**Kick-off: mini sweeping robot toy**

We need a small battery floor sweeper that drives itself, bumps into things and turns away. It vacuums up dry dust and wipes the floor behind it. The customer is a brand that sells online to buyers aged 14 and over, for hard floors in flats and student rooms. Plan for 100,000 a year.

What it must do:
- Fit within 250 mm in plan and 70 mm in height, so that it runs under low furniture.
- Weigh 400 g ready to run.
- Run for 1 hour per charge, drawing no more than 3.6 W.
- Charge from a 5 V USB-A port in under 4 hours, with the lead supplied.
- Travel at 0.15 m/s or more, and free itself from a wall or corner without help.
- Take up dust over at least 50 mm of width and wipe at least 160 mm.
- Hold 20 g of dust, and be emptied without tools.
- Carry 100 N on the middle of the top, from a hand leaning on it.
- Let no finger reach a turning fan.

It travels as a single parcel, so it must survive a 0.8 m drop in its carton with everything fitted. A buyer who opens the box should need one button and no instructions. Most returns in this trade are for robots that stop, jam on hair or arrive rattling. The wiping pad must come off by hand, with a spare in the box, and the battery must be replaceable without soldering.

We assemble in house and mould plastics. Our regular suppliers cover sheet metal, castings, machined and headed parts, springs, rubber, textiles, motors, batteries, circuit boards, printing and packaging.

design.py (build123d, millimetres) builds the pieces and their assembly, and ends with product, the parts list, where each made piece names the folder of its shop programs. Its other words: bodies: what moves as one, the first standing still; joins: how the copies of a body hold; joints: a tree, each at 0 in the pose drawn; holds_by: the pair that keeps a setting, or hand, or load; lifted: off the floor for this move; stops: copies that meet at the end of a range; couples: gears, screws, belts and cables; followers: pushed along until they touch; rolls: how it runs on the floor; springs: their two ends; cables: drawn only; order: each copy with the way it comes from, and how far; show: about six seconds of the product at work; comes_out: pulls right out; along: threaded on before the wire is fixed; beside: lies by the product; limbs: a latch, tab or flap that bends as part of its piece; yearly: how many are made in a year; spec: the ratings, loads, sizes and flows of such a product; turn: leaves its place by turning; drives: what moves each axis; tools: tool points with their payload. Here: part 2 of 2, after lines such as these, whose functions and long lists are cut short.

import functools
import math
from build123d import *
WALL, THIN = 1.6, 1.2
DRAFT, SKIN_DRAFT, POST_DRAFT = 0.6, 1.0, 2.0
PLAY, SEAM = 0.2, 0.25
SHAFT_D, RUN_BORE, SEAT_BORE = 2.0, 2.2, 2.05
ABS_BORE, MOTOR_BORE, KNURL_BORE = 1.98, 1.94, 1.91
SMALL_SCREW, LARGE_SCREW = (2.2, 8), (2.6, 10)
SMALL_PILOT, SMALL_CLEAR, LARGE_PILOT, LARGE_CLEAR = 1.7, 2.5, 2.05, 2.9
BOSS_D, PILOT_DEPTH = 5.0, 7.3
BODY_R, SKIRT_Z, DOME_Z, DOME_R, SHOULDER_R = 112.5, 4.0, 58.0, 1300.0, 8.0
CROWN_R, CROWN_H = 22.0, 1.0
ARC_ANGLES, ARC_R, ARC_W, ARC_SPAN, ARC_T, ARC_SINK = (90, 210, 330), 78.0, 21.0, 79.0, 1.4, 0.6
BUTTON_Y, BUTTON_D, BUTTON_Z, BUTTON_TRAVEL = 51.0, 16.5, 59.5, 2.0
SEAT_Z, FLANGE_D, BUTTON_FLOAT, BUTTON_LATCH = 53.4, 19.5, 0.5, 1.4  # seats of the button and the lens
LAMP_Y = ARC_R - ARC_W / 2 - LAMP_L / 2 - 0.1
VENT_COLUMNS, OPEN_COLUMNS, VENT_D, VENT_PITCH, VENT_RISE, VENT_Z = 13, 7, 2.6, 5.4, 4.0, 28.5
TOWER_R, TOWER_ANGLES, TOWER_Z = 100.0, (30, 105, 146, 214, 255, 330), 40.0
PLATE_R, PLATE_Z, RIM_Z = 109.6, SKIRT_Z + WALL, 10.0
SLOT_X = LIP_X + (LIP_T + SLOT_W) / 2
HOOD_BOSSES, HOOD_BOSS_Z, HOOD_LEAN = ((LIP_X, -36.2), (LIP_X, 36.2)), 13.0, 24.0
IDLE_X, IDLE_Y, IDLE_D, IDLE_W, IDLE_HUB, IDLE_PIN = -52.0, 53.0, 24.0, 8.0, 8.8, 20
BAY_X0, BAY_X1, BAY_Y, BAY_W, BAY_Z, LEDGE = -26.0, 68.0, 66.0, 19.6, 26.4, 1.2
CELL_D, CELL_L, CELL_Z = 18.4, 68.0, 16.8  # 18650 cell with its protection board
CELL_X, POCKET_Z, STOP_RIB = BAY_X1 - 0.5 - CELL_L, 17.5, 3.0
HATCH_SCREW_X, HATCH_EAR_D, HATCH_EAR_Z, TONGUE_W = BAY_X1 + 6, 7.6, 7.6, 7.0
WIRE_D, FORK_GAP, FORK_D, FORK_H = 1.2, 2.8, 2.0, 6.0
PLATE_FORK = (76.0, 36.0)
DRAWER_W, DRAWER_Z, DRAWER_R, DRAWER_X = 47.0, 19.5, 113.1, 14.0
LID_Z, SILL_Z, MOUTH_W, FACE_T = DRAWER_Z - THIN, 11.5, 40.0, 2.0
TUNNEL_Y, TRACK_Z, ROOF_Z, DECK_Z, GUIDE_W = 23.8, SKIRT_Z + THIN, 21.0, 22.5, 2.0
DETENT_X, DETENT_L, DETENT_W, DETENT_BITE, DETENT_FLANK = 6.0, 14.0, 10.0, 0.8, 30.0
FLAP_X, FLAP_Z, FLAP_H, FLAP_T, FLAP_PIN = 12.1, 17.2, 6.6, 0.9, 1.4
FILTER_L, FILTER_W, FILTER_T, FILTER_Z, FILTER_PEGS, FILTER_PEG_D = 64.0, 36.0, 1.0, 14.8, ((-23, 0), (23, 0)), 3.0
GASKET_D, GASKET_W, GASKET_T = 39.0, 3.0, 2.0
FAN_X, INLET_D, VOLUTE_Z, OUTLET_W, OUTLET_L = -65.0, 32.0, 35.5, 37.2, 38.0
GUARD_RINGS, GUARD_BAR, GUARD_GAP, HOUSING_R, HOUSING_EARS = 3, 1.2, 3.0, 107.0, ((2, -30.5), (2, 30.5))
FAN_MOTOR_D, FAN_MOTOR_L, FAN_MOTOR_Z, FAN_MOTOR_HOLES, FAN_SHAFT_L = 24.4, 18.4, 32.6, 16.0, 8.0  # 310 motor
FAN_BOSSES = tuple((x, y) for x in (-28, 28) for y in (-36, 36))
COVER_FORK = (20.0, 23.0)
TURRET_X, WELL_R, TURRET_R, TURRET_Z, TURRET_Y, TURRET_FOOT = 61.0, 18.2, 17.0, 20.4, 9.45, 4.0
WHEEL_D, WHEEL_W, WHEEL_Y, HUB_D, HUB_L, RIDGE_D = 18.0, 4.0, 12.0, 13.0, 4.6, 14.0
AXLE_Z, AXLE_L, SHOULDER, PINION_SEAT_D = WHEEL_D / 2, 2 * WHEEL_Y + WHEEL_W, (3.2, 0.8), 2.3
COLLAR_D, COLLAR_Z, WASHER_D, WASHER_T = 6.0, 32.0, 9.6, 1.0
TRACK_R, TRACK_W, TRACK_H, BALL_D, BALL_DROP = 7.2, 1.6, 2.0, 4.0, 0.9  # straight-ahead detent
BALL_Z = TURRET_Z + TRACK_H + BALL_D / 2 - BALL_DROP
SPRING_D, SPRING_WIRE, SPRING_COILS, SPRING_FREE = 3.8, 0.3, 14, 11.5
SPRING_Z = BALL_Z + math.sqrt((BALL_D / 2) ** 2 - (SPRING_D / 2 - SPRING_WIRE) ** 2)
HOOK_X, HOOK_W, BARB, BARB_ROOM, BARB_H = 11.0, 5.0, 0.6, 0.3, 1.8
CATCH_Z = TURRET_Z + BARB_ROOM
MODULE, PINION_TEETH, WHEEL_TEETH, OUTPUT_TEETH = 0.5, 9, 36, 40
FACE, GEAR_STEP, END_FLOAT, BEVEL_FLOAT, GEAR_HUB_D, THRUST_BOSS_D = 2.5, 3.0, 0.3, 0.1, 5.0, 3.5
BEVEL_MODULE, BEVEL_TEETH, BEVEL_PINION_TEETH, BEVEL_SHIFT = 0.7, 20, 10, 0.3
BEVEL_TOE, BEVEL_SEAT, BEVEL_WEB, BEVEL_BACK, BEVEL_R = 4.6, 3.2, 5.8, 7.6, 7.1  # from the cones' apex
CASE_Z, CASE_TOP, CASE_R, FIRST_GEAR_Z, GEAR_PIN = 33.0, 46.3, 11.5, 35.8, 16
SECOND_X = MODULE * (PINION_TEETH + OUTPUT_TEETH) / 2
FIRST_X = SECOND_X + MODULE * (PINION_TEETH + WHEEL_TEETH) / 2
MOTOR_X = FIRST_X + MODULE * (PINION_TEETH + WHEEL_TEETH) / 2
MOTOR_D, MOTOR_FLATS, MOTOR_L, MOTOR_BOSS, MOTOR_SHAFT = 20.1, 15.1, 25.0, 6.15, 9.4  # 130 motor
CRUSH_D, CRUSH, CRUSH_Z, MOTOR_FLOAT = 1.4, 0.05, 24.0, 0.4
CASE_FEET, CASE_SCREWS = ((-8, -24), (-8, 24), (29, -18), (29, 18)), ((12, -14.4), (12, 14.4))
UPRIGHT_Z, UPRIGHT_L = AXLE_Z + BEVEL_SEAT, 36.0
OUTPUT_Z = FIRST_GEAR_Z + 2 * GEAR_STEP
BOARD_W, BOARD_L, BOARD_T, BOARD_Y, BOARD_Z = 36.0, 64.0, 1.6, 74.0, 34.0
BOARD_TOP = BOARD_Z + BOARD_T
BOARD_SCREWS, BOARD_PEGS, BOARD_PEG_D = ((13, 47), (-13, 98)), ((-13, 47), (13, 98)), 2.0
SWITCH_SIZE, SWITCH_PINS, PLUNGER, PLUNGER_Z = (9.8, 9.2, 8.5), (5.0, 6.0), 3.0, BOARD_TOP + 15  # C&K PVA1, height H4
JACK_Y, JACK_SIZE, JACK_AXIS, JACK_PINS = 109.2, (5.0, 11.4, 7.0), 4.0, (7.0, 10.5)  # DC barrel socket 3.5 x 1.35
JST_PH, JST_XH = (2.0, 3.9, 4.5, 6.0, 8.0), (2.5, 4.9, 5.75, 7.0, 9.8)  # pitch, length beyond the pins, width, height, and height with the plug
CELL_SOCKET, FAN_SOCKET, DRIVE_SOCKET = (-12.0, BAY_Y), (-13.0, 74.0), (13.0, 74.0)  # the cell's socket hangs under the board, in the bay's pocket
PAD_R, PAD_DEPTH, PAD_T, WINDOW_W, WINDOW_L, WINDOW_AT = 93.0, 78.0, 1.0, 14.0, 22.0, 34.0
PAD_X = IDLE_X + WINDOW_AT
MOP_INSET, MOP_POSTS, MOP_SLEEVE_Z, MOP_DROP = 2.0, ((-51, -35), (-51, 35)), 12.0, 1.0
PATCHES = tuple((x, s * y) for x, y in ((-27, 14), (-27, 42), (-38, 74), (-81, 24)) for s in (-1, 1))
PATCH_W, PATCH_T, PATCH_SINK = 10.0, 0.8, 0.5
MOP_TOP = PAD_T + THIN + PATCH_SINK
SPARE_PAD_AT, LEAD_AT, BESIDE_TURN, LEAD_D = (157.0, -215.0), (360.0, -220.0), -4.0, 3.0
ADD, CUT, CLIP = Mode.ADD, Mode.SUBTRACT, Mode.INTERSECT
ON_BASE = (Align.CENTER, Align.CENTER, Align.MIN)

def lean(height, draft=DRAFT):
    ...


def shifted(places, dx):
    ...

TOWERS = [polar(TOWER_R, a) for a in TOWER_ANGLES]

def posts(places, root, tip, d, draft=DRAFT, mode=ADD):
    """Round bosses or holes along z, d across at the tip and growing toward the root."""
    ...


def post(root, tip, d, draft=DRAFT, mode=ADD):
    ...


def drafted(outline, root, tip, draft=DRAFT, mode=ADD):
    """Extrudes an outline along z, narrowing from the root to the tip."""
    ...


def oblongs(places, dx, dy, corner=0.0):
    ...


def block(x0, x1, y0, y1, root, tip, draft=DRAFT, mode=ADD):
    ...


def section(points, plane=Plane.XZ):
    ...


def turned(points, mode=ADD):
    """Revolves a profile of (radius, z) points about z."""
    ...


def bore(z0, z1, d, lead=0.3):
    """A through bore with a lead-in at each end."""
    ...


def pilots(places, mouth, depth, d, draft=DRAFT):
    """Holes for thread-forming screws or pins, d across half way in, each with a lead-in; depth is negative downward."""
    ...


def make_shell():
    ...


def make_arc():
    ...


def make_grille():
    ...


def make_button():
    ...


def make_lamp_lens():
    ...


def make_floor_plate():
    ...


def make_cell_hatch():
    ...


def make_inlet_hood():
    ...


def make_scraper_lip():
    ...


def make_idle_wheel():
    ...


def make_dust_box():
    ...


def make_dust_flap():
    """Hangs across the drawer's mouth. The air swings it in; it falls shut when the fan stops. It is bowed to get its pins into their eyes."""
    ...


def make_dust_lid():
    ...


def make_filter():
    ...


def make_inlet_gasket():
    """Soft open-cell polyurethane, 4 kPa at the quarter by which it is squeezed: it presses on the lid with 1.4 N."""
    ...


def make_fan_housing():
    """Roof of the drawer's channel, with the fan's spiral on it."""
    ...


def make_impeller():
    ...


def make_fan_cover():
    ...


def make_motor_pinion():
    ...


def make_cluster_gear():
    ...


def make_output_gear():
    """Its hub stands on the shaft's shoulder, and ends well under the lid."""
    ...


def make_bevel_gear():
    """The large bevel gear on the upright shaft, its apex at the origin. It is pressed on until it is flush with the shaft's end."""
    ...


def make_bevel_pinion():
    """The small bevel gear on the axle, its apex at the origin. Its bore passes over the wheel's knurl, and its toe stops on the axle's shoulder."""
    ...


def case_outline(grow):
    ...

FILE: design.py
def motor_outline(grow=0.0, x=0.0):
    with BuildSketch(mode=Mode.PRIVATE) as outline:
        with Locations((x, 0)):
            Circle(MOTOR_D / 2 + grow)
            Rectangle(MOTOR_FLATS + 2 * grow, 2 * MOTOR_D, mode=CLIP)
    return outline.sketch


GEAR_SEATS = ((FIRST_X, FIRST_GEAR_Z), (SECOND_X, FIRST_GEAR_Z + GEAR_STEP))
PIN_Z, SLEEVE_Z = CASE_TOP + END_FLOAT - GEAR_PIN, 16.0


def make_gear_case():
    floor, foot, socket = CASE_Z + WALL, TURRET_Z + WASHER_T, TURRET_Z + TRACK_H + 0.5
    shaft_boss, rib = OUTPUT_Z - GEAR_STEP - SHOULDER[1] - END_FLOAT, CRUSH_D / 2 - CRUSH
    ribs = [(MOTOR_X + s * (MOTOR_FLATS / 2 + rib), y) for s in (-1, 1) for y in (-4, 4)] + [(MOTOR_X, s * (MOTOR_D / 2 + rib)) for s in (-1, 1)]
    with BuildPart() as case:
        with BuildSketch(Plane.XY.offset(CASE_Z)) as deck:
            (x0, y0), (x1, y1) = CASE_FEET[1], CASE_FEET[3]
            side = [(-17.5, 8), (x0 - 4, y0 + 5.2), (x1 + 4, y1 + 4.2), (MOTOR_X + 10, 9)]
            Polygon(*[(x, -y) for x, y in side], *side[::-1], align=None)
            fillet(deck.vertices(), 4)
        extrude(amount=WALL)
        # Wall round the gears, bosses of the lid's screws and seats of the gears
        drafted(case_outline(WALL), floor, CASE_TOP)
        posts(CASE_SCREWS, floor, CASE_TOP, BOSS_D)
        drafted(case_outline(0.1), CASE_TOP, floor, DRAFT, CUT)
        post(floor, shaft_boss, GEAR_HUB_D)
        for x, z in GEAR_SEATS:
            posts([(x, 0)], floor, z - END_FLOAT, THRUST_BOSS_D)
        pilots(CASE_SCREWS, CASE_TOP, floor - CASE_TOP, SMALL_PILOT)
        # Journal tube of the turret, whose end stands on the thrust washer, and beside it the socket of the detent's ball
        post(CASE_Z, foot, COLLAR_D + 2.8)
        posts([(-TRACK_R, 0)], CASE_Z, socket, BALL_D + 2.4)
        post(foot, CASE_Z, COLLAR_D + 0.24, DRAFT, CUT)
        posts([(-TRACK_R, 0)], socket, CASE_Z, BALL_D + 0.05, DRAFT, CUT)
        bore(CASE_Z, shaft_boss, RUN_BORE, 0.2)
        # Sleeve of the motor with six crush ribs, and cups that sit on the posts
        drafted(motor_outline(WALL + 0.1, MOTOR_X), CASE_Z, SLEEVE_Z)
        drafted(motor_outline(0.3, MOTOR_X), SLEEVE_Z, CASE_Z, DRAFT, CUT)
        posts(ribs, CASE_Z, CRUSH_Z, CRUSH_D, 0)
        posts(ribs, CRUSH_Z, CRUSH_Z - 2, CRUSH_D - 2 * lean(2, 12), 12)
        posts([(MOTOR_X, 0)], CASE_Z, floor, MOTOR_BOSS + 0.15, 0, CUT)
        posts(CASE_FEET, CASE_Z, CASE_Z - 1.5, BOSS_D + 2.4, 2)
        posts(CASE_FEET, CASE_Z - 1.5, CASE_Z, BOSS_D + 0.15, 6, CUT)
        posts(CASE_FEET, CASE_Z, floor, SMALL_CLEAR, 0, CUT)
        # Seats of the gears' pins, which the lid shuts in; a web ties the first to the sleeve
        for x, z in GEAR_SEATS:
            posts([(x, 0)], CASE_Z, PIN_Z - THIN, 3.8)
            pilots([(x, 0)], z - END_FLOAT, PIN_Z - z + END_FLOAT, SEAT_BORE, 0)
        block(FIRST_X + SEAT_BORE / 2 + 0.2, MOTOR_X - MOTOR_FLATS / 2 - 1, -1.4, 1.4, CASE_Z, PIN_Z - THIN)
    return case.part


def make_gear_lid():
    top = CASE_TOP + WALL
    with BuildPart() as lid:
        with BuildSketch(Plane.XY.offset(CASE_TOP)):
            add(case_outline(WALL - 0.1))
            with Locations((CASE_SCREWS[0][0], 0)):
                SlotCenterToCenter(2 * CASE_SCREWS[1][1], BOSS_D + 0.6, rotation=90)
        extrude(amount=WALL)
        with BuildSketch(Plane.XY.offset(CASE_TOP)):
            add(case_outline(0))
            add(case_outline(-1), mode=CUT)
        extrude(amount=-1)
        for x, z in GEAR_SEATS:
            foot = z + 2 * GEAR_STEP + END_FLOAT
            posts([(x, 0)], CASE_TOP, foot, 4.4)
            pilots([(x, 0)], foot, PIN_Z + GEAR_PIN + PLAY - foot, SEAT_BORE, 0)
        bore(CASE_TOP, top, RUN_BORE)
        posts(CASE_SCREWS, CASE_TOP, top, SMALL_CLEAR, 0, CUT)
    return lid.part


def turret_outline(wall=0.0):
    with BuildSketch(mode=Mode.PRIVATE) as outline:
        Circle(TURRET_R - 0.4 - wall)
        Rectangle(2 * TURRET_R, 2 * (TURRET_Y - wall), mode=CLIP)
    return outline.sketch


def make_turret():
    under, boss = TURRET_Z - 1.4, AXLE_Z + BEVEL_BACK + BEVEL_FLOAT
    wall = TURRET_Y - BEVEL_BACK - BEVEL_FLOAT - lean(AXLE_Z + GEAR_HUB_D / 2 - TURRET_FOOT)
    with BuildPart() as turret:
        post(under, TURRET_Z, 2 * TURRET_R, 0)
        # Collar, and the ball's track with its one notch, in which the wheels point straight ahead
        post(TURRET_Z, TURRET_Z + TRACK_H, 2 * TRACK_R + TRACK_W, 0)
        post(TURRET_Z, TURRET_Z + TRACK_H, 2 * TRACK_R - TRACK_W, 0, CUT)
        point = BALL_Z - BALL_D / math.sqrt(2)
        extrude(section([(0, point), (3, point + 3), (-3, point + 3)], Plane.YZ.offset(-TRACK_R)), amount=TRACK_W, both=True, mode=CUT)
        post(TURRET_Z, COLLAR_Z, COLLAR_D)
        chamfer(turret.edges().sort_by(Axis.Z)[-1], 0.5)
        # Box round the bevel gears, whose backs run on its wall and its boss, with the axle's seats
        drafted(turret_outline(), under, TURRET_FOOT)
        drafted(turret_outline(wall), TURRET_FOOT, under, DRAFT, CUT)
        post(under, boss, GEAR_HUB_D)
        with BuildSketch(Plane.XZ):
            with Locations((0, AXLE_Z - 0.05)):
                Circle(RUN_BORE / 2)
                Polygon((-1.2, TURRET_FOOT - AXLE_Z), (1.2, TURRET_FOOT - AXLE_Z), (RUN_BORE / 2, 0), (-RUN_BORE / 2, 0), align=None)
        extrude(amount=TURRET_Y + 1, both=True, mode=CUT)
        bore(boss, COLLAR_Z, RUN_BORE)
        drafted(oblongs([(s * (HOOK_X - 0.25), 0) for s in (-1, 1)], THIN + 1.2, HOOK_W + 0.4), under, TURRET_Z, 0, CUT)
    return turret.part


def hook_window(s):
    """The room under a hook's barb, from the cover's window up."""
    with BuildPart(mode=Mode.PRIVATE) as window:
        x = s * (HOOK_X + THIN / 2)
        block(x, x + s * 3, -HOOK_W / 2 - 0.3, HOOK_W / 2 + 0.3, TURRET_FOOT - THIN, CATCH_Z)
    return window.part


def make_turret_cover():
    foot, catch = TURRET_FOOT - THIN, CATCH_Z
    with BuildPart() as cover:
        with BuildSketch(Plane.XY.offset(foot)):
            Circle(TURRET_R - 0.4)
            with Locations(*[(0, s * (TURRET_Y + 5)) for s in (-1, 1)]):
                Rectangle(WHEEL_D - 1, 10, mode=CUT)
        extrude(amount=THIN)
        # Fingers that close the axle's seats
        drafted(oblongs([(0, s * (TURRET_Y - 0.8)) for s in (-1, 1)], 2, THIN), TURRET_FOOT, AXLE_Z - RUN_BORE / 2)
        # Two hooks
        for s in (-1, 1):
            back, tilt = HOOK_X - THIN / 2, lean(catch - foot)
            hook = [(back, TURRET_FOOT), (back + THIN + 1, TURRET_FOOT), (back + THIN + tilt + BARB, catch), (back + THIN + tilt + BARB, catch + 0.5), (back + tilt + 0.7, catch + BARB_H), (back + tilt + 0.02, catch + BARB_H)]
            with BuildPart():
                extrude(section([(s * x, z) for x, z in hook]), amount=HOOK_W, both=True)
                block(-TURRET_R, TURRET_R, -HOOK_W / 2, HOOK_W / 2, TURRET_FOOT, catch + BARB_H, DRAFT, CLIP)
            add(hook_window(s), mode=CUT)
    return cover.part


def make_thrust_washer():
    with BuildPart() as washer:
        with BuildSketch():
            Circle(WASHER_D / 2)
            Circle(COLLAR_D / 2 + SEAM, mode=CUT)
        extrude(amount=WASHER_T)
    return washer.part


def make_detent_spring():
    with BuildPart() as spring:
        post(0, CASE_Z - SPRING_Z, SPRING_D, 0)
        post(0, CASE_Z - SPRING_Z, SPRING_D - 2 * SPRING_WIRE, 0, CUT)
    return spring.part


def make_drive_hub():
    """It is pressed on until its outer side, toward +z, is flush with the axle's end; the longer boss runs on the turret."""
    r, half = HUB_D / 2, WHEEL_W / 2
    side = [(RIDGE_D / 2, 0.4), (r, 0.9), (r, half), (r - 1.1, half), (r - 1.2, THIN / 2), (2.4, THIN / 2)]
    with BuildPart() as wheel:
        turned(side + [(2.3, half), (0, half), (0, -HUB_L / 2), (2.3, -HUB_L / 2)] + [(x, -z) for x, z in side[::-1]])
        bore(-HUB_L / 2, half, KNURL_BORE)
    return wheel.part


def make_tyre():
    r, half = HUB_D / 2 - 0.3, WHEEL_W / 2  # stretched 5% on the hub
    side = [(WHEEL_D / 2, half), (r, half), (r, 0.9), (r + 0.5, 0.4)]
    with BuildPart() as tyre:
        with BuildSketch(Plane.XZ) as profile:
            Polygon(*side, *[(x, -z) for x, z in side[::-1]], align=None)
            fillet(profile.vertices().group_by(Axis.X)[-1], THIN)
        revolve(axis=Axis.Z)
    return tyre.part


def pin_profile(length, lead=0.3):
    r = SHAFT_D / 2
    return [(0, 0), (r - lead, 0), (r, lead), (r, length - lead), (r - lead, length), (0, length)]


def shoulder(z):
    """The shoulder that is upset on a shaft, from z upward."""
    (d, h), r = SHOULDER, SHAFT_D / 2
    return [(d / 2, z), (d / 2, z + h), (r, z + h)]


def axle_profile():
    r, seat, back, toe = SHAFT_D / 2, PINION_SEAT_D / 2, AXLE_L / 2 - BEVEL_BACK, AXLE_L / 2 - BEVEL_TOE
    return pin_profile(AXLE_L)[:3] + [(r, back), (seat, back + 0.3), (seat, toe), *shoulder(toe)] + pin_profile(AXLE_L)[3:]


def upright_profile():
    z = OUTPUT_Z - GEAR_STEP - SHOULDER[1] - UPRIGHT_Z
    return pin_profile(UPRIGHT_L)[:3] + [(SHAFT_D / 2, z), *shoulder(z)] + pin_profile(UPRIGHT_L)[3:]


def make_axle():
    with BuildPart() as axle:
        turned(axle_profile())
    return axle.part


def make_upright_shaft():
    with BuildPart() as shaft:
        turned(upright_profile())
    return shaft.part


def make_idle_pin():
    with BuildPart() as pin:
        turned(pin_profile(IDLE_PIN))
    return pin.part


# ---------------------------------------------------------------- pad and board

def make_mop_pad():
    with BuildPart() as pad:
        with BuildSketch() as outline:
            with Locations((0, PAD_DEPTH - PAD_R)):
                Circle(PAD_R)
            Rectangle(2 * PAD_R, PAD_R, align=(Align.CENTER, Align.MIN), mode=CLIP)
            fillet(outline.vertices().group_by(Axis.Y)[0], 1)
            with Locations((-IDLE_Y, WINDOW_AT), (IDLE_Y, WINDOW_AT)):
                RectangleRounded(WINDOW_W, WINDOW_L, 0.5, mode=CUT)
        extrude(amount=PAD_T)
    return pad.part


def make_mop_plate():
    """Backs the whole pad and floats on two posts, so that only its own weight presses the pad on the floor."""
    with BuildPart() as plate:
        with BuildSketch(Plane.XY.offset(PAD_T)) as outline:
            with Locations((PAD_X - PAD_DEPTH + PAD_R, 0)):
                Circle(PAD_R - MOP_INSET)
            with Locations((PAD_X - MOP_INSET, 0)):
                Rectangle(PAD_R, 2 * PAD_R, align=(Align.MAX, Align.CENTER), mode=CLIP)
            fillet(outline.vertices().group_by(Axis.X)[-1], 2)
            # Windows of the idle wheels, and a notch that clears the cell hatch
            with Locations((IDLE_X, -IDLE_Y), (IDLE_X, IDLE_Y)):
                RectangleRounded(WINDOW_L + 1, WINDOW_W + 1, 2, mode=CUT)
            with Locations((BAY_X0 - 4, BAY_Y)):
                RectangleRounded(30, BAY_W + 5, 2, align=(Align.MIN, Align.CENTER), mode=CUT)
        extrude(amount=THIN)
        # Beds of the hook patches, whose hooks stand out of them into the felt
        drafted(oblongs(PATCHES, PATCH_W + 2.6, PATCH_W + 2.6, 1), PAD_T + THIN, MOP_TOP, 0)
        drafted(oblongs(PATCHES, PATCH_W + 0.6, PATCH_W + 0.6), PAD_T, PAD_T + PATCH_SINK, 0, CUT)
        posts(MOP_POSTS, PAD_T + THIN, MOP_SLEEVE_Z + MOP_DROP, BOSS_D)
        posts(MOP_POSTS, PAD_T, MOP_SLEEVE_Z + MOP_DROP - PILOT_DEPTH - 2 * THIN, 2.6, POST_DRAFT, CUT)
        pilots(MOP_POSTS, MOP_SLEEVE_Z + MOP_DROP, -PILOT_DEPTH - THIN, SMALL_PILOT)
    return plate.part


def socket_pins(at, ways, series=JST_PH):
    return [(at[0], at[1] + (k - (ways - 1) / 2) * series[0]) for k in range(ways)]


SWITCH_LEGS = [(sx * SWITCH_PINS[0] / 2, sy * SWITCH_PINS[1] / 2) for sy in (1, -1) for sx in (-1, 1)]


def make_board():
    with BuildPart() as board:
        with BuildSketch():
            RectangleRounded(BOARD_W, BOARD_L, 2)
            holes = [(BOARD_SCREWS, SMALL_CLEAR), (BOARD_PEGS, BOARD_PEG_D + 0.1), ([(x, BUTTON_Y + y) for x, y in SWITCH_LEGS], 0.9), ([(0, JACK_Y - y) for y in JACK_PINS], 1.3),
                     (socket_pins(CELL_SOCKET, 3, JST_XH), 0.95), (socket_pins(FAN_SOCKET, 2) + socket_pins(DRIVE_SOCKET, 2), 0.75)]
            for places, d in holes:
                with Locations(*[(x, y - BOARD_Y) for x, y in places]):
                    Circle(d / 2, mode=CUT)
        extrude(amount=BOARD_T)
    return board.part


# ---------------------------------------------------------------- bought parts

def screw(d, length, head_d, head_h, point):
    with BuildPart() as part:
        turned([(0, -length), (d / 2 - point[0], -length), (d / 2, point[1] - length), (d / 2, 0), (head_d / 2, 0), (head_d / 2, 0.58 * head_h), (head_d / 3, head_h), (0, head_h)])
        with BuildSketch(Plane.XY.offset(head_h)):
            Rectangle(0.55 * head_d, 0.5)
            Rectangle(0.5, 0.55 * head_d)
        extrude(amount=-0.6 * head_h, mode=CUT)
    return part.part


def make_small_screw():
    return screw(*SMALL_SCREW, 4.2, 1.8, (0.9, 1.8))


def make_shell_screw():
    return screw(*LARGE_SCREW, 4.9, 2.2, (1.05, 2.1))


def make_mop_screw():
    with BuildPart() as flanged:
        add(screw(*SMALL_SCREW, 4.2, 2.2, (0.9, 1.8)))
        post(0, 0.6, 7, 0)
    return flanged.part


def make_detent_ball():
    with BuildPart() as ball:
        Sphere(BALL_D / 2)
    return ball.part


def make_motor_screw():
    return screw(2, 4, 4, 1.6, (0.25, 0.25))


def make_gear_pin():
    with BuildPart() as pin:
        turned(pin_profile(GEAR_PIN, 0.2))
    return pin.part


DRIVE_TABS = [(MOTOR_FLATS / 2 + 2.5, s * 4, 2.5 - MOTOR_L) for s in (-1, 1)]
FAN_TABS = [(9, s * 3, FAN_MOTOR_L + 1.2) for s in (-1, 1)]


def make_drive_motor():
    with BuildPart() as motor:
        drafted(motor_outline(), -MOTOR_L, 0, 0)
        post(0, 1.7, MOTOR_BOSS, 0)
        post(-MOTOR_L, -MOTOR_L - 2.3, 9.9, 0)
        for x, y, z in DRIVE_TABS:
            block(x - 3, x, y - 0.9, y + 0.9, z - 0.2, z + 0.2, 0)
        post(-MOTOR_L - 2.3, 1.7, SHAFT_D + 0.05, 0, CUT)
    return motor.part


def make_drive_motor_shaft():
    with BuildPart() as shaft:
        with BuildSketch(Plane.XZ):
            Polygon(*[(r, z - MOTOR_L - 1.5) for r, z in pin_profile(MOTOR_L + 1.5 + MOTOR_SHAFT, 0.2)], align=None)
        revolve(axis=Axis.Z)
    return shaft.part


def make_fan_motor():
    with BuildPart() as motor:
        post(0, FAN_MOTOR_L, FAN_MOTOR_D, 0)
        chamfer(motor.edges().filter_by(GeomType.CIRCLE), 0.5)
        post(0, -1.5, 6.2, 0)
        post(FAN_MOTOR_L, FAN_MOTOR_L + 0.6, 7, 0)
        for x, y, z in FAN_TABS:
            block(x - 0.2, x + 0.2, y - 0.9, y + 0.9, FAN_MOTOR_L, z + 0.8, 0)
        post(-1.5, FAN_MOTOR_L - 1, SHAFT_D + 0.05, 0, CUT)
        posts([(0, s * FAN_MOTOR_HOLES / 2) for s in (-1, 1)], 0, 3.5, 2, 0, CUT)
    return motor.part


def make_fan_motor_shaft():
    with BuildPart() as shaft:
        turned([(r, z - FAN_SHAFT_L) for r, z in pin_profile(FAN_SHAFT_L + FAN_MOTOR_L - 1.1, 0.2)])
    return shaft.part


def make_cell():
    with BuildPart() as cell:
        post(0, CELL_L, CELL_D, 0)
        fillet(cell.edges().filter_by(GeomType.CIRCLE), 0.8)
    return cell.part


def make_switch():
    with BuildPart() as switch:
        Box(*SWITCH_SIZE, align=ON_BASE)
        drafted(oblongs([(0, 0)], PLUNGER + 0.1, PLUNGER + 0.1), 4 - BUTTON_TRAVEL, SWITCH_SIZE[2], 0, CUT)
        posts(SWITCH_LEGS, 0, -3, 0.7, 0)
    return switch.part


def make_switch_plunger():
    with BuildPart() as plunger:
        drafted(oblongs([(0, 0)], PLUNGER, PLUNGER), 4, PLUNGER_Z - BOARD_TOP, 0)
    return plunger.part


def make_charging_socket():
    with BuildPart() as jack:
        Box(*JACK_SIZE, align=(Align.CENTER, Align.MAX, Align.MIN))
        with BuildSketch(Plane.XZ):
            with Locations((0, JACK_AXIS)):
                Circle(3.8 / 2)
                Circle(1.3 / 2, mode=CUT)
        extrude(amount=8.5, mode=CUT)
        posts([(0, -y) for y in JACK_PINS], 0, -3, 1.1, 0)
    return jack.part


def socket(ways, series):
    pitch, ends, width, height, mated = series
    length = (ways - 1) * pitch + ends
    with BuildPart() as part:
        Box(width, length, height, align=ON_BASE)
        drafted(oblongs([(0, 0)], width - 1, length - 1), 1.5, height, 0, CUT)
        block(0, width, -0.7, 0.7, 2.5, height, 0, CUT)
        posts(socket_pins((0, 0), ways, series), 0, -3, 0.6, 0)
    return part.part


def plug(ways, series):
    pitch, ends, width, height, mated = series
    length = (ways - 1) * pitch + ends
    with BuildPart() as part:
        drafted(oblongs([(0, 0)], width - 0.96, length - 0.96), 1.5, height, 0)
        drafted(oblongs([(0, 0)], width, length), height, mated, 0)
        block(0, width / 2, -0.6, 0.6, 2.7, height, 0)
    return part.part


def make_motor_socket():
    return socket(2, JST_PH)


def make_cell_socket():
    return socket(3, JST_XH)


def make_motor_plug():
    return plug(2, JST_PH)


def make_cell_plug():
    return plug(3, JST_XH)


def make_hook_patch():
    with BuildPart() as patch:
        Box(PATCH_W, PATCH_W, PATCH_T, align=ON_BASE)
    return patch.part


def make_usb_plug():
    with BuildPart() as usb:
        with Locations((0, 0, 4)):
            Box(18, 15, 8, align=(Align.MIN, Align.CENTER, Align.CENTER))
        fillet(usb.edges().filter_by(Axis.X), 2)
        with BuildSketch(Plane.YZ):
            with Locations((0, 4)):
                Circle(3.2)
        extrude(amount=-6, taper=8)
    return usb.part


def make_usb_sleeve():
    with BuildPart() as sleeve:  # USB-A, 12 x 4.5
        Box(12, 12, 4.5, align=(Align.MIN, Align.CENTER, Align.CENTER))
        with Locations((1, 0, 0.9)):
            Box(11, 11.4, 2.1, align=(Align.MIN, Align.CENTER, Align.CENTER), mode=CUT)
        drafted(oblongs([(7, -3), (7, 3)], 2, 2.4), 1, 2.25, 0, CUT)
    return sleeve.part


def make_barrel_plug():
    ribs = [p for k in range(3) for p in ((2.6 + 0.2 * k, 3 * k), (2.6 + 0.2 * k, 3 * k + 2), (2.2, 3 * k + 2), (2.2, 3 * k + 3))]
    with BuildPart() as grip:
        turned([(0, 0), *ribs, (3.6, 9), (4, 12), (4, 21), (3, 24), (0, 24)])
    return grip.part


def make_barrel_tip():
    with BuildPart() as tip:  # DC barrel 3.5 x 1.35
        post(0, 11, 3.5, 0)
        post(2, 11, 1.35, 0, CUT)
    return tip.part


LEAD = Pos(*LEAD_AT, 0) * Rot(0, 0, BESIDE_TURN)
USB, BARREL = LEAD * Pos(22, -9, 0) * Rot(0, 0, -28), LEAD * Pos(29, 4, 4) * Rot(0, 0, -8) * Rot(0, 90, 0)

if __name__ == "__main__":
    arc, pad, tyre, hub, cluster = make_arc(), make_mop_pad(), make_tyre(), make_drive_hub(), make_cluster_gear()
    idle_wheel, idle_pin, gear_pin, patch = make_idle_wheel(), make_idle_pin(), make_gear_pin(), make_hook_patch()
    small_screw, shell_screw, motor_screw, mop_screw = make_small_screw(), make_shell_screw(), make_motor_screw(), make_mop_screw()
    motor_socket, motor_plug = make_motor_socket(), make_motor_plug()
    drive, fan, across, upward = Pos(TURRET_X, 0, 0), Pos(FAN_X, 0, 0), Rot(-90, 0, 0), Rot(180, 0, 0)
    small_screws = [(shifted(CASE_SCREWS, TURRET_X), CASE_TOP + WALL), (shifted(CASE_FEET, TURRET_X), CASE_Z + WALL), (HOOD_BOSSES, HOOD_BOSS_Z + WALL),
                    (HOUSING_EARS, DECK_Z), (shifted(FAN_BOSSES, FAN_X), VOLUTE_Z + WALL), (BOARD_SCREWS, BOARD_TOP)]
    assembly = Compound(children=[
        Pos() * make_floor_plate(),  # Floor plate-1
        Pos() * make_shell(),  # Shell-1
        *[Rot(0, 0, a) * arc for a in ARC_ANGLES],  # Arc
        Pos() * make_grille(),  # Grille-1
        Pos(0, BUTTON_Y, 0) * make_button(),  # Button-1
        Pos(0, LAMP_Y, 0) * make_lamp_lens(),  # Lamp lens-1
        Pos() * make_cell_hatch(),  # Cell hatch-1
        Pos(CELL_X, BAY_Y, CELL_Z) * Rot(0, 90, 0) * make_cell(),  # Cell-1
        Pos() * make_inlet_hood(),  # Inlet hood-1
        Pos() * make_scraper_lip(),  # Scraper lip-1
        *[Pos(IDLE_X, y, IDLE_D / 2) * across * idle_wheel for y in (IDLE_Y, -IDLE_Y)],  # Idle wheel
        *[Pos(IDLE_X, y - IDLE_PIN / 2, IDLE_D / 2) * across * idle_pin for y in (IDLE_Y, -IDLE_Y)],  # Idle pin
        Pos() * make_dust_box(),  # Dust box-1
        Pos() * make_dust_lid(),  # Dust lid-1
        Pos(FLAP_X, 0, FLAP_Z) * Rot(0, 90, 0) * make_dust_flap(),  # Dust flap-1
        Pos(FAN_X, 0, FILTER_Z) * make_filter(),  # Filter-1
        Pos() * make_fan_housing(),  # Fan housing-1
        Pos(FAN_X, 0, ROOF_Z - GASKET_T) * make_inlet_gasket(),  # Inlet gasket-1
        fan * make_impeller(),  # Impeller-1
        fan * make_fan_cover(),  # Fan cover-1
        fan * Pos(0, 0, FAN_MOTOR_Z) * make_fan_motor(),  # Fan motor-1
        fan * Pos(0, 0, FAN_MOTOR_Z) * make_fan_motor_shaft(),  # Fan motor shaft-1
        *[fan * Pos(0, s * FAN_MOTOR_HOLES / 2, FAN_MOTOR_Z - WALL) * upward * motor_screw for s in (-1, 1)],  # Motor screw
        drive * make_gear_case(),  # Gear case-1
        drive * make_gear_lid(),  # Gear lid-1
        drive * Pos(MOTOR_X, 0, CASE_Z) * make_drive_motor(),  # Drive motor-1
        drive * Pos(MOTOR_X, 0, CASE_Z) * make_drive_motor_shaft(),  # Drive motor shaft-1
        drive * Pos(MOTOR_X, 0, FIRST_GEAR_Z - 0.8) * make_motor_pinion(),  # Motor pinion-1
        *[drive * Pos(x, 0, z) * cluster for x, z in GEAR_SEATS],  # Cluster gear
        *[drive * Pos(x, 0, PIN_Z) * gear_pin for x, z in GEAR_SEATS],  # Gear pin
        drive * Pos(0, 0, OUTPUT_Z) * make_output_gear(),  # Output gear-1
        drive * Pos(0, 0, UPRIGHT_Z) * make_upright_shaft(),  # Upright shaft-1
        drive * Pos(0, 0, AXLE_Z) * make_bevel_gear(),  # Bevel gear-1
        drive * Pos(0, 0, AXLE_Z) * Rot(90, 0, 0) * make_bevel_pinion(),  # Bevel pinion-1
        drive * make_turret(),  # Turret-1
        drive * make_turret_cover(),  # Turret cover-1
        drive * Pos(0, 0, TURRET_Z) * make_thrust_washer(),  # Thrust washer-1
        drive * Pos(-TRACK_R, 0, BALL_Z) * make_detent_ball(),  # Detent ball-1
        drive * Pos(-TRACK_R, 0, SPRING_Z) * make_detent_spring(),  # Detent spring-1
        drive * Pos(0, -AXLE_L / 2, AXLE_Z) * across * make_axle(),  # Axle-1
        *[drive * Pos(0, s * WHEEL_Y, AXLE_Z) * Rot(-90 * s, 0, 0) * hub for s in (-1, 1)],  # Drive hub
        *[drive * Pos(0, y, AXLE_Z) * across * tyre for y in (-WHEEL_Y, WHEEL_Y)],  # Tyre
        Pos(0, BOARD_Y, BOARD_Z) * make_board(),  # Board-1
        Pos(0, BUTTON_Y, BOARD_TOP) * make_switch(),  # Switch-1
        Pos(0, BUTTON_Y, BOARD_TOP) * make_switch_plunger(),  # Switch plunger-1
        Pos(0, JACK_Y, BOARD_TOP) * make_charging_socket(),  # Charging socket-1
        Pos(*CELL_SOCKET, BOARD_Z) * upward * make_cell_socket(),  # Cell socket-1
        Pos(*CELL_SOCKET, BOARD_Z) * upward * make_cell_plug(),  # Cell plug-1
        *[Pos(*at, BOARD_TOP) * motor_socket for at in (DRIVE_SOCKET, FAN_SOCKET)],  # Motor socket
        *[Pos(*at, BOARD_TOP) * motor_plug for at in (DRIVE_SOCKET, FAN_SOCKET)],  # Motor plug
        *[Pos(x, y, z) * small_screw for places, z in small_screws for x, y in places],  # Screw
        Pos(HATCH_SCREW_X, BAY_Y, HATCH_EAR_Z - 1.4) * upward * small_screw,  # Screw-17
        *[Pos(x, y, TOWER_Z - WALL) * upward * shell_screw for x, y in TOWERS],  # Shell screw
        Pos() * make_mop_plate(),  # Mop plate-1
        *[Pos(x, y, MOP_SLEEVE_Z + MOP_DROP) * mop_screw for x, y in MOP_POSTS],  # Mop screw
        *[Pos(x, y, PAD_T + PATCH_SINK - PATCH_T) * patch for x, y in PATCHES],  # Hook patch
        Pos(PAD_X, 0, 0) * Rot(0, 0, 90) * pad,  # Mop pad-1
        Pos(*SPARE_PAD_AT, 0) * Rot(0, 0, BESIDE_TURN) * pad,  # Mop pad-2
        USB * make_usb_plug(),  # USB plug-1
        USB * Pos(18, 0, 4) * make_usb_sleeve(),  # USB sleeve-1
        BARREL * make_barrel_plug(),  # Barrel plug-1
        BARREL * Pos(0, 0, 24) * make_barrel_tip(),  # Barrel tip-1
    ])


def made(name, material, finish, **more):
    return {name: {"folder": name.lower().replace(" ", "_"), "material": material, "finish": finish, **more}}


def bought(names, what, finish, material, grams, **more):
    return {name: {"bought": what, "finish": finish, "material": material, "grams": g, **more} for name, g in zip(names, grams)}


def copies(name, first, last):
    return [f"{name}-{k}" for k in range(first, last + 1)]


def put(names, way=(0, 0, 1), travel=40):
    return {"put": [names] if isinstance(names, str) else names, "from": list(way), "travel": travel}


def hinge(name, on, at, axis):
    return {"name": name, "type": "hinge", "on": on, "moves": name, "at": list(at), "axis": list(axis)}


def wire(colour, points, leaves, arrives, d=WIRE_D):
    """A wire through its points, each passed in the direction from the one before to the one after."""
    ways = [leaves, *[(Vector(c) - Vector(b)).normalized() + (Vector(b) - Vector(a)).normalized() for a, b, c in zip(points, points[1:], points[2:])], arrives]
    return {"d": d, "finish": f"{colour} plastic", "through": [["frame", [round(v, 2) for v in p], [round(v, 2) for v in Vector(w).normalized()]] for p, w in zip(points, ways)]}


WHITE, BLACK, GEAR, STEEL = "#f3f3f1 plastic", "#141414 plastic", "#ece8da plastic", "nickel"
POM, WIRE_STEEL = "acetal (POM)", "cold-heading steel C10C"
UP, DOWN, LEFT, RIGHT = (0, 0, 1), (0, 0, -1), (0, 1, 0), (0, -1, 0)
PLUG_Z, STAGE, LAST_STAGE = BOARD_TOP + JST_PH[-1], WHEEL_TEETH / PINION_TEETH, OUTPUT_TEETH / PINION_TEETH
DRIVE_MOTOR, FAN_MOTOR = ["Drive motor-1", "Drive motor shaft-1"], ["Fan motor-1", "Fan motor shaft-1"]
PATCH_COPIES = copies("Hook patch", 1, len(PATCHES))

drive_wires = [wire(colour, [(TURRET_X + MOTOR_X + tab[0], tab[1], CASE_Z + tab[2]), *start, (100 + s, 22 + s, 14), (89, 33 + 0.7 * s, 10), (PLATE_FORK[0], PLATE_FORK[1] + 0.7 * s, 9), (62, 37 + 0.7 * s, 11),
                             (42, 45 + s, 24), (27, 61 + s, 43), (18.5, pin[1] - 2.5, 49.5), (*pin, PLUG_Z)], (0.3, 0.6, 0.8), DOWN)
               for colour, s, tab, start, pin in zip(("blue", "white"), (-1, 1), DRIVE_TABS[::-1], ([(105.4, 11, 13)], [(107, 3, 14.5), (106.3, 12, 15.5)]), socket_pins(DRIVE_SOCKET, 2))]
fan_wires = [wire(colour, [(FAN_X + tab[0], tab[1], FAN_MOTOR_Z + tab[2]), (-49 - s, tab[1] + 2.5, 51), (-45 - 0.7 * s, 13, 44.5), (FAN_X + COVER_FORK[0] - 0.7 * s, COVER_FORK[1], 41), (-42 - 0.7 * s, 42, 41.5),
                           (-29 - s, 62, 47), (-18.5, pin[1] - 2.5, 49.5), (*pin, PLUG_Z)], (1, 0, 0), DOWN)
             for colour, s, tab, pin in zip(("green", "yellow"), (-1, 1), FAN_TABS, socket_pins(FAN_SOCKET, 2))]
# The cell's leads are 55 long and lie looped in the pocket, so that the cell hangs outside the bay while it is plugged in
cell_loop = [(CELL_X, 21), (-4.6, 17), (-5.2, 11.5), (-10, 7.2), (-19.5, 7.2), (-24, 11.6), (-20, 16), (-16, 16.8), (CELL_SOCKET[0], 21), (CELL_SOCKET[0], BOARD_Z - JST_XH[-1])]
cell_wires = [wire(colour, [(x, pin[1], z) for x, z in cell_loop], (-1, 0, 0), UP) for colour, pin in zip(("white", "black", "red"), socket_pins(CELL_SOCKET, 3, JST_XH))]

coil = [(0, -3, 1.5), (-20, -12, 1.5), (-38, -20, 1.5), (-54, -9, 1.5), (-42, 6, 1.5), (-20, 4, 1.5), (0, 0.2, 1.5), (14, 7, 1.5), (36, 15, 2), (53, 5, 9.8), (42, -8, 9.8), (20, -5, 9.8), (0, -1.5, 4.6), (-22, -9, 4.6),
        (-46, -15, 4.6), (-63, -2, 1.5), (-42, 15, 1.5), (-20, 9, 4.6), (0, 2, 4.6), (15, 4.5, 4.6)]
lead = wire("black", [tuple((USB * Pos(-6, 0, 4)).position), *[tuple((LEAD * Pos(*p)).position) for p in coil], tuple(BARREL.position)], -USB.x_axis.direction, BARREL.z_axis.direction, LEAD_D)
twist_tie = wire("black", [tuple((LEAD * Pos(*p)).position) for p in ((0, -5.4, 0.5), (0, -4, 5.8), (0, 0, 7), (0, 4.2, 5.8), (2.5, 6.5, 4.6), (9, 10.5, 4))], UP, LEAD.x_axis.direction, 0.8)

product = {
    "name": "Mini sweeping robot toy",
    "yearly": 100000,
    "pieces": {
        **made("Floor plate", "ABS", BLACK), **made("Shell", "ABS", WHITE), **made("Arc", "ABS", BLACK), **made("Grille", "ABS", WHITE),
        **made("Button", "ABS", WHITE), **made("Lamp lens", "PC", "#2a0c0c plastic"), **made("Cell hatch", "ABS", BLACK),
        **made("Inlet hood", "ABS", BLACK), **made("Scraper lip", "TPE", "dark grey rubber"), **made("Idle wheel", "ABS", BLACK),
        **made("Dust box", "ABS", BLACK), **made("Dust lid", "ABS", BLACK), **made("Filter", "felt", "white felt"), **made("Inlet gasket", "foam", "dark grey foam"),
        **made("Dust flap", "PP", BLACK, flexible=True), **made("Fan housing", "ABS", BLACK), **made("Mop plate", "ABS", BLACK),
        **made("Impeller", "PP", "#dcdce4 plastic"), **made("Fan cover", "ABS", BLACK), **made("Gear case", POM, BLACK), **made("Gear lid", POM, BLACK),
        **made("Motor pinion", POM, GEAR), **made("Cluster gear", POM, GEAR), **made("Output gear", POM, GEAR), **made("Bevel gear", POM, GEAR),
        **made("Turret", "PA6", BLACK), **made("Turret cover", "ABS", BLACK), **made("Thrust washer", "PA6", GEAR),
        **made("Drive hub", POM, GEAR), **made("Bevel pinion", POM, GEAR), **made("Tyre", "rubber NR", "black rubber"), **made("Detent spring", "stainless steel 304", "steel"),
        **made("Axle", WIRE_STEEL, STEEL), **made("Upright shaft", WIRE_STEEL, STEEL), **made("Idle pin", WIRE_STEEL, STEEL),
        **made("Board", "FR4", "green"), **made("Mop pad", "felt", "white felt"),
        "Screw": {"bought": "TAPPING 2.2x8"}, "Shell screw": {"bought": "TAPPING 2.6x10"}, "Motor screw": {"bought": "ISO7045 M2x4"},
        "Gear pin": {"bought": f"ISO2338 2x{GEAR_PIN}"}, "Detent ball": {"bought": f"BALL {BALL_D:g}"},
        **bought(["Mop screw"], "flange-head tapping screw 2.2 x 8, flange 7", "zinc steel", "steel", [0.5],
                 threads=[{"male": True, "d": SMALL_SCREW[0], "pitch": -0.8, "from": [0, 0, 0], "to": [0, 0, -SMALL_SCREW[1]]}]),
        **bought(["Drive motor", "Drive motor shaft"], "brushed DC motor, size 130, 3.7 V 1.3 W, 7600 rpm, knurled shaft", "steel", "steel", [16, 0.9]),
        **bought(["Fan motor"], "brushed DC motor, size 310, 3.7 V 2.2 W, 9000 rpm, knurled shaft", "steel", "steel", [26],
                 threads=[{"male": False, "d": 2, "pitch": 0.4, "from": [0, s * FAN_MOTOR_HOLES / 2, 0], "to": [0, s * FAN_MOTOR_HOLES / 2, 3.5]} for s in (-1, 1)]),
        **bought(["Fan motor shaft"], "brushed DC motor, size 310, 3.7 V 2.2 W, 9000 rpm, knurled shaft", "steel", "steel", [0.6]),
        **bought(["Cell"], "Li-ion cell 18650, 3.7 V 1200 mAh, with protection board and 10k NTC thermistor", "#8a62a8 plastic", "steel", [38]),
        **bought(["Switch", "Switch plunger"], "latching push switch C&K PVA1 H4, 15 high, 2 poles, 30 V 0.1 A, with return spring", "grey plastic", "PA6", [1, 0.2]),
        **bought(["Charging socket"], "DC barrel socket 3.5 x 1.35, 5 V 1 A", BLACK, "PA6", [0.6]),
        **bought(["Cell socket"], "JST B3B-XH-A socket, 3 A", GEAR, "PA6", [0.4]), **bought(["Cell plug"], "JST XHP-3 keyed plug, 3 A", GEAR, "PA6", [0.3]),
        **bought(["Motor socket"], "JST B2B-PH-K socket, 2 A", GEAR, "PA6", [0.15]), **bought(["Motor plug"], "JST PHR-2 keyed plug, 2 A", GEAR, "PA6", [0.15]),
        **bought(["Hook patch"], "self-adhesive moulded hook tape 10 x 10 x 0.8", "white plastic", "PA6", [0.1]),
        **bought(["USB plug"], "USB-A plug of the charging lead", BLACK, "PVC", [3]), **bought(["USB sleeve"], "USB-A plug of the charging lead", "steel", "steel", [1.5]),
        **bought(["Barrel plug"], "DC barrel plug 3.5 x 1.35 of the charging lead", BLACK, "PVC", [1.3]), **bought(["Barrel tip"], "DC barrel plug 3.5 x 1.35 of the charging lead", "steel", "brass", [0.6]),
    },
    "bodies": {
        "frame": ["Floor plate-1"],
        "turret": ["Turret-1", "Turret cover-1", "Thrust washer-1"],
        "drive axle": ["Axle-1", "Bevel pinion-1", *copies("Drive hub", 1, 2), *copies("Tyre", 1, 2)],
        "turret detent": ["Detent ball-1"],
        "upright shaft": ["Upright shaft-1", "Bevel gear-1", "Output gear-1"],
        "second gear": ["Cluster gear-2"], "first gear": ["Cluster gear-1"],
        "drive rotor": ["Drive motor shaft-1", "Motor pinion-1"],
        "fan": ["Fan motor shaft-1", "Impeller-1"],
        "left wheel": ["Idle wheel-1", "Idle pin-1"], "right wheel": ["Idle wheel-2", "Idle pin-2"],
        "button": ["Button-1", "Switch plunger-1"],
        "drawer": ["Dust box-1", "Dust lid-1", "Filter-1"], "flap": ["Dust flap-1"],
        "mop": ["Mop plate-1", "Mop pad-1", *copies("Mop screw", 1, 2), *PATCH_COPIES],
    },
    "joins": [
        *[[a, "Shell-1", "glue"] for a in copies("Arc", 1, 3) + ["Grille-1", "Lamp lens-1"]],
        ["Inlet gasket-1", "Fan housing-1", "glue"], ["Drive motor-1", "Gear case-1", "press"],
        *[[a, "Mop plate-1", "glue"] for a in PATCH_COPIES],
        *[["Mop pad-1", a, "sew"] for a in PATCH_COPIES],
        *[[a, "Fan motor-1", "glue"] for a in copies("Motor screw", 1, 2)],  # thread lock
        ["Button-1", "Switch plunger-1", "rests"], ["Dust lid-1", "Dust box-1", "snap"], ["Filter-1", "Dust lid-1", "press"],
        ["Impeller-1", "Fan motor shaft-1", "press"], ["Motor pinion-1", "Drive motor shaft-1", "press"],
        ["Output gear-1", "Upright shaft-1", "press"], ["Bevel gear-1", "Upright shaft-1", "press"],
        ["Bevel pinion-1", "Axle-1", "press"], *[[a, "Axle-1", "press"] for a in copies("Drive hub", 1, 2)],
        ["Tyre-1", "Drive hub-1", "press"], ["Tyre-2", "Drive hub-2", "press"],  # stretched over the hub's ridge
        ["Turret cover-1", "Turret-1", "snap"],
        *[[f"Idle pin-{k}", f"Idle wheel-{k}", "press"] for k in (1, 2)],
        *[[a, "Board-1", "solder"] for a in ("Switch-1", "Charging socket-1", "Cell socket-1", "Motor socket-1", "Motor socket-2")],
        ["Cell plug-1", "Cell socket-1", "press"], *[[f"Motor plug-{k}", f"Motor socket-{k}", "press"] for k in (1, 2)],  # the plugs' own friction locks
    ],
    "joints": [
        # Running straight, the turret falls back on the upright shaft by half of what the axle turns and keeps its heading; when the wheels are held up,
        # the shaft takes it along. It is hinged here on that shaft, though the gear case's tube carries it
        hinge("upright shaft", "frame", (TURRET_X, 0, OUTPUT_Z), UP),
        hinge("turret", "upright shaft", (TURRET_X, 0, TURRET_Z), UP),
        hinge("drive axle", "turret", (TURRET_X, 0, AXLE_Z), LEFT),
        {"name": "turret detent", "type": "slide", "on": "frame", "moves": "turret detent", "at": [TURRET_X - TRACK_R, 0, BALL_Z], "axis": UP, "range": [0, BALL_DROP]},
        hinge("second gear", "frame", (TURRET_X + SECOND_X, 0, FIRST_GEAR_Z + GEAR_STEP), UP),
        hinge("first gear", "frame", (TURRET_X + FIRST_X, 0, FIRST_GEAR_Z), UP),
        hinge("drive rotor", "frame", (TURRET_X + MOTOR_X, 0, CASE_Z), UP),
        hinge("fan", "frame", (FAN_X, 0, FAN_MOTOR_Z), UP),
        hinge("left wheel", "frame", (IDLE_X, IDLE_Y, IDLE_D / 2), LEFT),
        hinge("right wheel", "frame", (IDLE_X, -IDLE_Y, IDLE_D / 2), LEFT),
        # The plunger ends its stroke at 0; above that the cap rises alone, until the shell stops it
        {"name": "button", "type": "slide", "on": "frame", "moves": "button", "at": [0, BUTTON_Y, BUTTON_Z], "axis": DOWN, "range": [-BUTTON_FLOAT, BUTTON_TRAVEL], "holds_by": ["Switch-1", "Switch plunger-1"]},
        # The gasket's friction keeps the drawer from rattling, and the spring finger catches it when it has moved 0.2
        {"name": "drawer", "type": "slide", "on": "frame", "moves": "drawer", "at": [FAN_X, 0, SILL_Z], "axis": [-1, 0, 0], "range": [0, 130], "comes_out": True, "holds_by": ["Inlet gasket-1", "Dust lid-1"]},
        {**hinge("flap", "drawer", (FLAP_X, 0, FLAP_Z), LEFT), "range": [-2.5, 88], "holds_by": "load"},
        # The floor carries the mop; lifted, it hangs on its two screws
        {"name": "mop", "type": "slide", "on": "frame", "moves": "mop", "at": [MOP_POSTS[0][0], 0, PLATE_Z], "axis": UP, "range": [-MOP_DROP, round(SKIRT_Z - MOP_TOP, 1)], "holds_by": "load", "lifted": True},
    ],
    "limbs": [{"name": "detent", "of": "Fan housing-1", "box": [[DETENT_X - DETENT_L, -DETENT_W / 2 - 0.5, DRAWER_Z - 1], [DETENT_X + 3, DETENT_W / 2 + 0.5, DECK_Z + 0.5]],
               "at": [DETENT_X - DETENT_L, 0, (ROOF_Z + DECK_Z) / 2], "axis": RIGHT, "range": [0, 4.5]}],
    "followers": [{"joint": "detent", "between": ["Fan housing-1", "Dust lid-1"], "toward": -1}, {"joint": "turret detent", "between": ["Detent ball-1", "Turret-1"], "toward": -1}],
    "springs": [{"copy": "Detent spring-1", "from": ["turret detent", [TURRET_X - TRACK_R, 0, round(SPRING_Z, 2)]], "to": ["frame", [TURRET_X - TRACK_R, 0, CASE_Z]]}],
    "stops": [{"joint": "button", "at": -BUTTON_FLOAT, "between": ["Button-1", "Shell-1"]}, {"joint": "button", "at": BUTTON_TRAVEL, "between": ["Switch plunger-1", "Switch-1"]},
              {"joint": "drawer", "at": 0, "between": ["Dust box-1", "Inlet hood-1"]},
              {"joint": "mop", "at": -MOP_DROP, "between": ["Mop screw-1", "Floor plate-1"]}, {"joint": "mop", "at": round(SKIRT_Z - MOP_TOP, 1), "between": ["Mop plate-1", "Floor plate-1"]}],
    "couples": [
        {"follows": "turret", "drive": "drive axle", "ratio": -BEVEL_PINION_TEETH / BEVEL_TEETH, "between": ["Bevel gear-1", "Bevel pinion-1"]},
        {"follows": "second gear", "drive": "upright shaft", "ratio": -LAST_STAGE, "between": ["Cluster gear-2", "Output gear-1"]},
        {"follows": "first gear", "drive": "second gear", "ratio": -STAGE, "between": ["Cluster gear-1", "Cluster gear-2"]},
        {"follows": "drive rotor", "drive": "first gear", "ratio": -STAGE, "between": ["Motor pinion-1", "Cluster gear-1"]},
    ],
    # The 130 motor gives 0.5 mN m running and 2.2 stalled; through 71:1 at 60% that is 21 and 94 mN m. The axle turns twice as fast as the shaft: 0.2 m/s.
    # Both wheels are fast on the axle, so the turret rolls straight on in whatever way it points, and the body swings in behind it like a trailer.
    # From 14 degrees off, the ball, sprung with 0.43 N, draws the turret into its notch; notch and washer hold it there with 6 mN m.
    # A pull twists the turret with an arm of 2 x 9 mm: 3 mN m at the open floor's drag of 0.17 N. At a tyre friction of 0.6, notch and tyres hold up to 0.64 N.
    # At a wall the left tyre slips. The arm is longer than the half track of 12 mm, so the turret always swings, until it finds a free way.
    "drives": [
        {"joint": "upright shaft", "by": DRIVE_MOTOR, "rated": 0.021, "peak": 0.094, "speed": 640},
        {"joint": "fan", "by": FAN_MOTOR, "rated": 0.001, "peak": 0.003, "speed": 54000},
    ],
    # Air: about 1.8 L/s at 200 Pa, which is 5 to 6 m/s in slot and hood. The filter is open over 1950 mm2, grille and exhaust slots over 440.
    "tools": [{"on": "Inlet hood-1", "at": [SLOT_X, 0, SKIRT_Z], "payload_kg": 0.02}],  # the suction slot; its load of dust lies in the drawer
    "rolls": {"along": [1, 0, 0], "wheels": [["drive axle", "Tyre-1"], ["drive axle", "Tyre-2"], ["left wheel", "Idle wheel-1"], ["right wheel", "Idle wheel-2"]], "driven_by": "drive axle"},  # along +x here; it follows the turret's heading
    # Supply rails
    #   VBUS 5 V 0.5 A: USB lead -> charging socket J1 -> charger U1, and the red lamp D1 under the lens.
    #   VBAT 3.7 V, 0.95 A running and 2.3 A with both motors stalled: protected cell -> red and black wires -> BT1, 3 A -> fuse F1, 2 A -> both motors.
    #   ON 3.7 V 5 mA: the button's switch SW1 -> controller U2. Let out, it takes the supply from U2 and so from both gates, and the motors stop.
    # Drivers and inputs
    #   Drive motor 0.35 A, 0.9 A stalled: transistor Q1, shunt R7 and diode D2 -> J3 -> blue and white wires.
    #   Fan motor 0.6 A, 1.4 A stalled: transistor Q2, shunt R8 and diode D3 -> J4 -> green and yellow wires.
    #   The cell's thermistor: white wire -> BT1 -> the charger's TEMP pin.
    #   U2 ramps the motors up in turn. It stops both until the button is pressed anew if the drive takes over 0.6 A or the fan over 0.95 A for a second,
    #   if the cell falls under 3.2 V, or if the divider R11, R12 shows that the lead is plugged in.
    "cables": [*drive_wires, *fan_wires, *cell_wires, lead, twist_tie],
    "beside": ["Mop pad-2", "USB plug-1", "USB sleeve-1", "Barrel plug-1", "Barrel tip-1"],
    "order": [
        {"group": "right tyre", "steps": [{"put": ["Drive hub-1"]}, put("Tyre-1", RIGHT, 10)]},
        {"group": "left tyre", "steps": [{"put": ["Drive hub-2"]}, put("Tyre-2", LEFT, 10)]},
        {"group": "wheel set", "steps": [{"put": ["Axle-1"]}, put("Bevel pinion-1", RIGHT, 15), put("@right tyre", RIGHT, 10), put("@left tyre", LEFT, 10)]},
        {"group": "upright", "steps": [{"put": ["Upright shaft-1"]}, put("Output gear-1", UP, 15)]},
        {"group": "swivel", "steps": [{"put": ["Turret-1"]}, put("Thrust washer-1", UP, 15)]},
        # The closed gearbox is turned over. The upright shaft's end stands out of the lid, and an anvil backs it while the bevel gear is pressed on
        {"group": "drive unit", "steps": [{"put": ["Gear case-1"]}, put(copies("Gear pin", 1, 2), UP, 20), put(DRIVE_MOTOR, DOWN, 35), put("Motor pinion-1", UP, 15),
                                          put("Cluster gear-1", UP, 15), put("Cluster gear-2", UP, 15), put("@upright", UP, 40), put("Gear lid-1", UP, 10), put(copies("Screw", 1, 2), UP, 10),
                                          put("Detent spring-1", DOWN, 25), put("Detent ball-1", DOWN, 20), put("@swivel", DOWN, 30), put("Bevel gear-1", DOWN, 20),
                                          put("@wheel set", DOWN, 20), put("Turret cover-1", DOWN, 25)]},
        {"group": "roof", "steps": [{"put": ["Fan housing-1"]}, put("Inlet gasket-1", DOWN, 10)]},
        {"group": "fan unit", "steps": [{"put": ["Fan cover-1"]}, put(FAN_MOTOR, UP, 20), put(copies("Motor screw", 1, 2), DOWN, 10), put("Impeller-1", DOWN, 15)]},
        {"group": "electronics", "steps": [{"put": ["Board-1"]}, put(["Switch-1", "Switch plunger-1"], UP, 10), put(["Charging socket-1", *copies("Motor socket", 1, 2)], UP, 10), put("Cell socket-1", DOWN, 10)]},
        {"group": "top", "steps": [{"put": ["Shell-1"]}, put(copies("Arc", 1, 3), UP, 10), put("Lamp lens-1", DOWN, 60), put("Grille-1", DOWN, 45)]},
        {"group": "filter lid", "steps": [{"put": ["Dust lid-1"]}, put("Filter-1", DOWN, 10)]},
        {"group": "mop carrier", "steps": [{"put": ["Mop plate-1"]}, put(PATCH_COPIES, DOWN, 10)]},
        {"group": "dust drawer", "steps": [{"put": ["Dust box-1"]}, put("Dust flap-1", UP, 12), put("@filter lid", UP, 10)]},
        {"put": ["Floor plate-1"]},
        put(copies("Idle wheel", 1, 2), DOWN, 30), put("Idle pin-1", LEFT, 22), put("Idle pin-2", RIGHT, 22),
        put("@mop carrier", DOWN, 20), put(copies("Mop screw", 1, 2), UP, 20),
        put("Scraper lip-1"), put("Inlet hood-1"), put(copies("Screw", 7, 8)), put("@roof"), put(copies("Screw", 9, 10)),
        put("@drive unit", UP, 45), put(copies("Screw", 3, 6), UP, 20),
        put("@fan unit", UP, 25), put(copies("Screw", 11, 14), UP, 20),
        put("@electronics", UP, 20), put(copies("Screw", 15, 16), UP, 20), put(copies("Motor plug", 1, 2), UP, 15), put("Button-1", UP, 15),
        put("Cell plug-1", DOWN, 35), put("Cell-1", DOWN, 30),
        {"put": ["Cell hatch-1"], "turn": {"at": [BAY_X0 - LEDGE + PLAY, BAY_Y, SKIRT_Z], "axis": LEFT, "angle": 20}, "path": [[3.5, 0, -1.3], [0, 0, -20]]}, put("Screw-17", DOWN, 15),
        put("@top", UP, 65), put(copies("Shell screw", 1, 6), DOWN, 45),
        put("@dust drawer", (-1, 0, 0), 135), put("Mop pad-1", DOWN, 10),
        put("Mop pad-2", UP, 10), put(["USB plug-1", "USB sleeve-1"], UP, 10), put(["Barrel plug-1", "Barrel tip-1"], UP, 10),
    ],
    "show": [
        {"move": {"button": BUTTON_TRAVEL}, "seconds": 0.4},
        {"move": {"button": BUTTON_LATCH, "fan": 720, "flap": 70}, "seconds": 0.4},
        {"move": {"upright shaft": 720, "drive axle": 1440, "fan": 4320}, "seconds": 1.3, "steady": True},
        {"move": {"upright shaft": 840, "fan": 5400}, "seconds": 0.5, "steady": True},
        {"move": {"upright shaft": 1080, "drive axle": 2160, "fan": 7200}, "seconds": 0.7, "steady": True},
        {"move": {"upright shaft": 1440, "drive axle": 2880, "fan": 9360}, "seconds": 0.7, "steady": True},
        {"move": {"button": BUTTON_TRAVEL, "fan": 10080, "flap": 0}, "seconds": 0.3},
        {"move": {"button": 0}, "seconds": 0.3},
        {"move": {"drawer": 100}, "seconds": 0.8},
        {"move": {"drawer": 0}, "seconds": 0.6},
    ],
    "spec": {"grams": 400, "volts": 3.7, "watts": 3.6, "run_hours": 1,
             "loads": [{"on": "Shell-1", "newtons": 100, "way": DOWN, "at": [0, 0, DOME_Z + CROWN_H]}],  # a hand that leans on it
             "flows": [{"of": "air", "in": [SLOT_X, 0, PLATE_Z - 0.5], "out": [1 - BODY_R, 0, VENT_Z + VENT_RISE / 2], "open": {"flap": 70}}]},
}
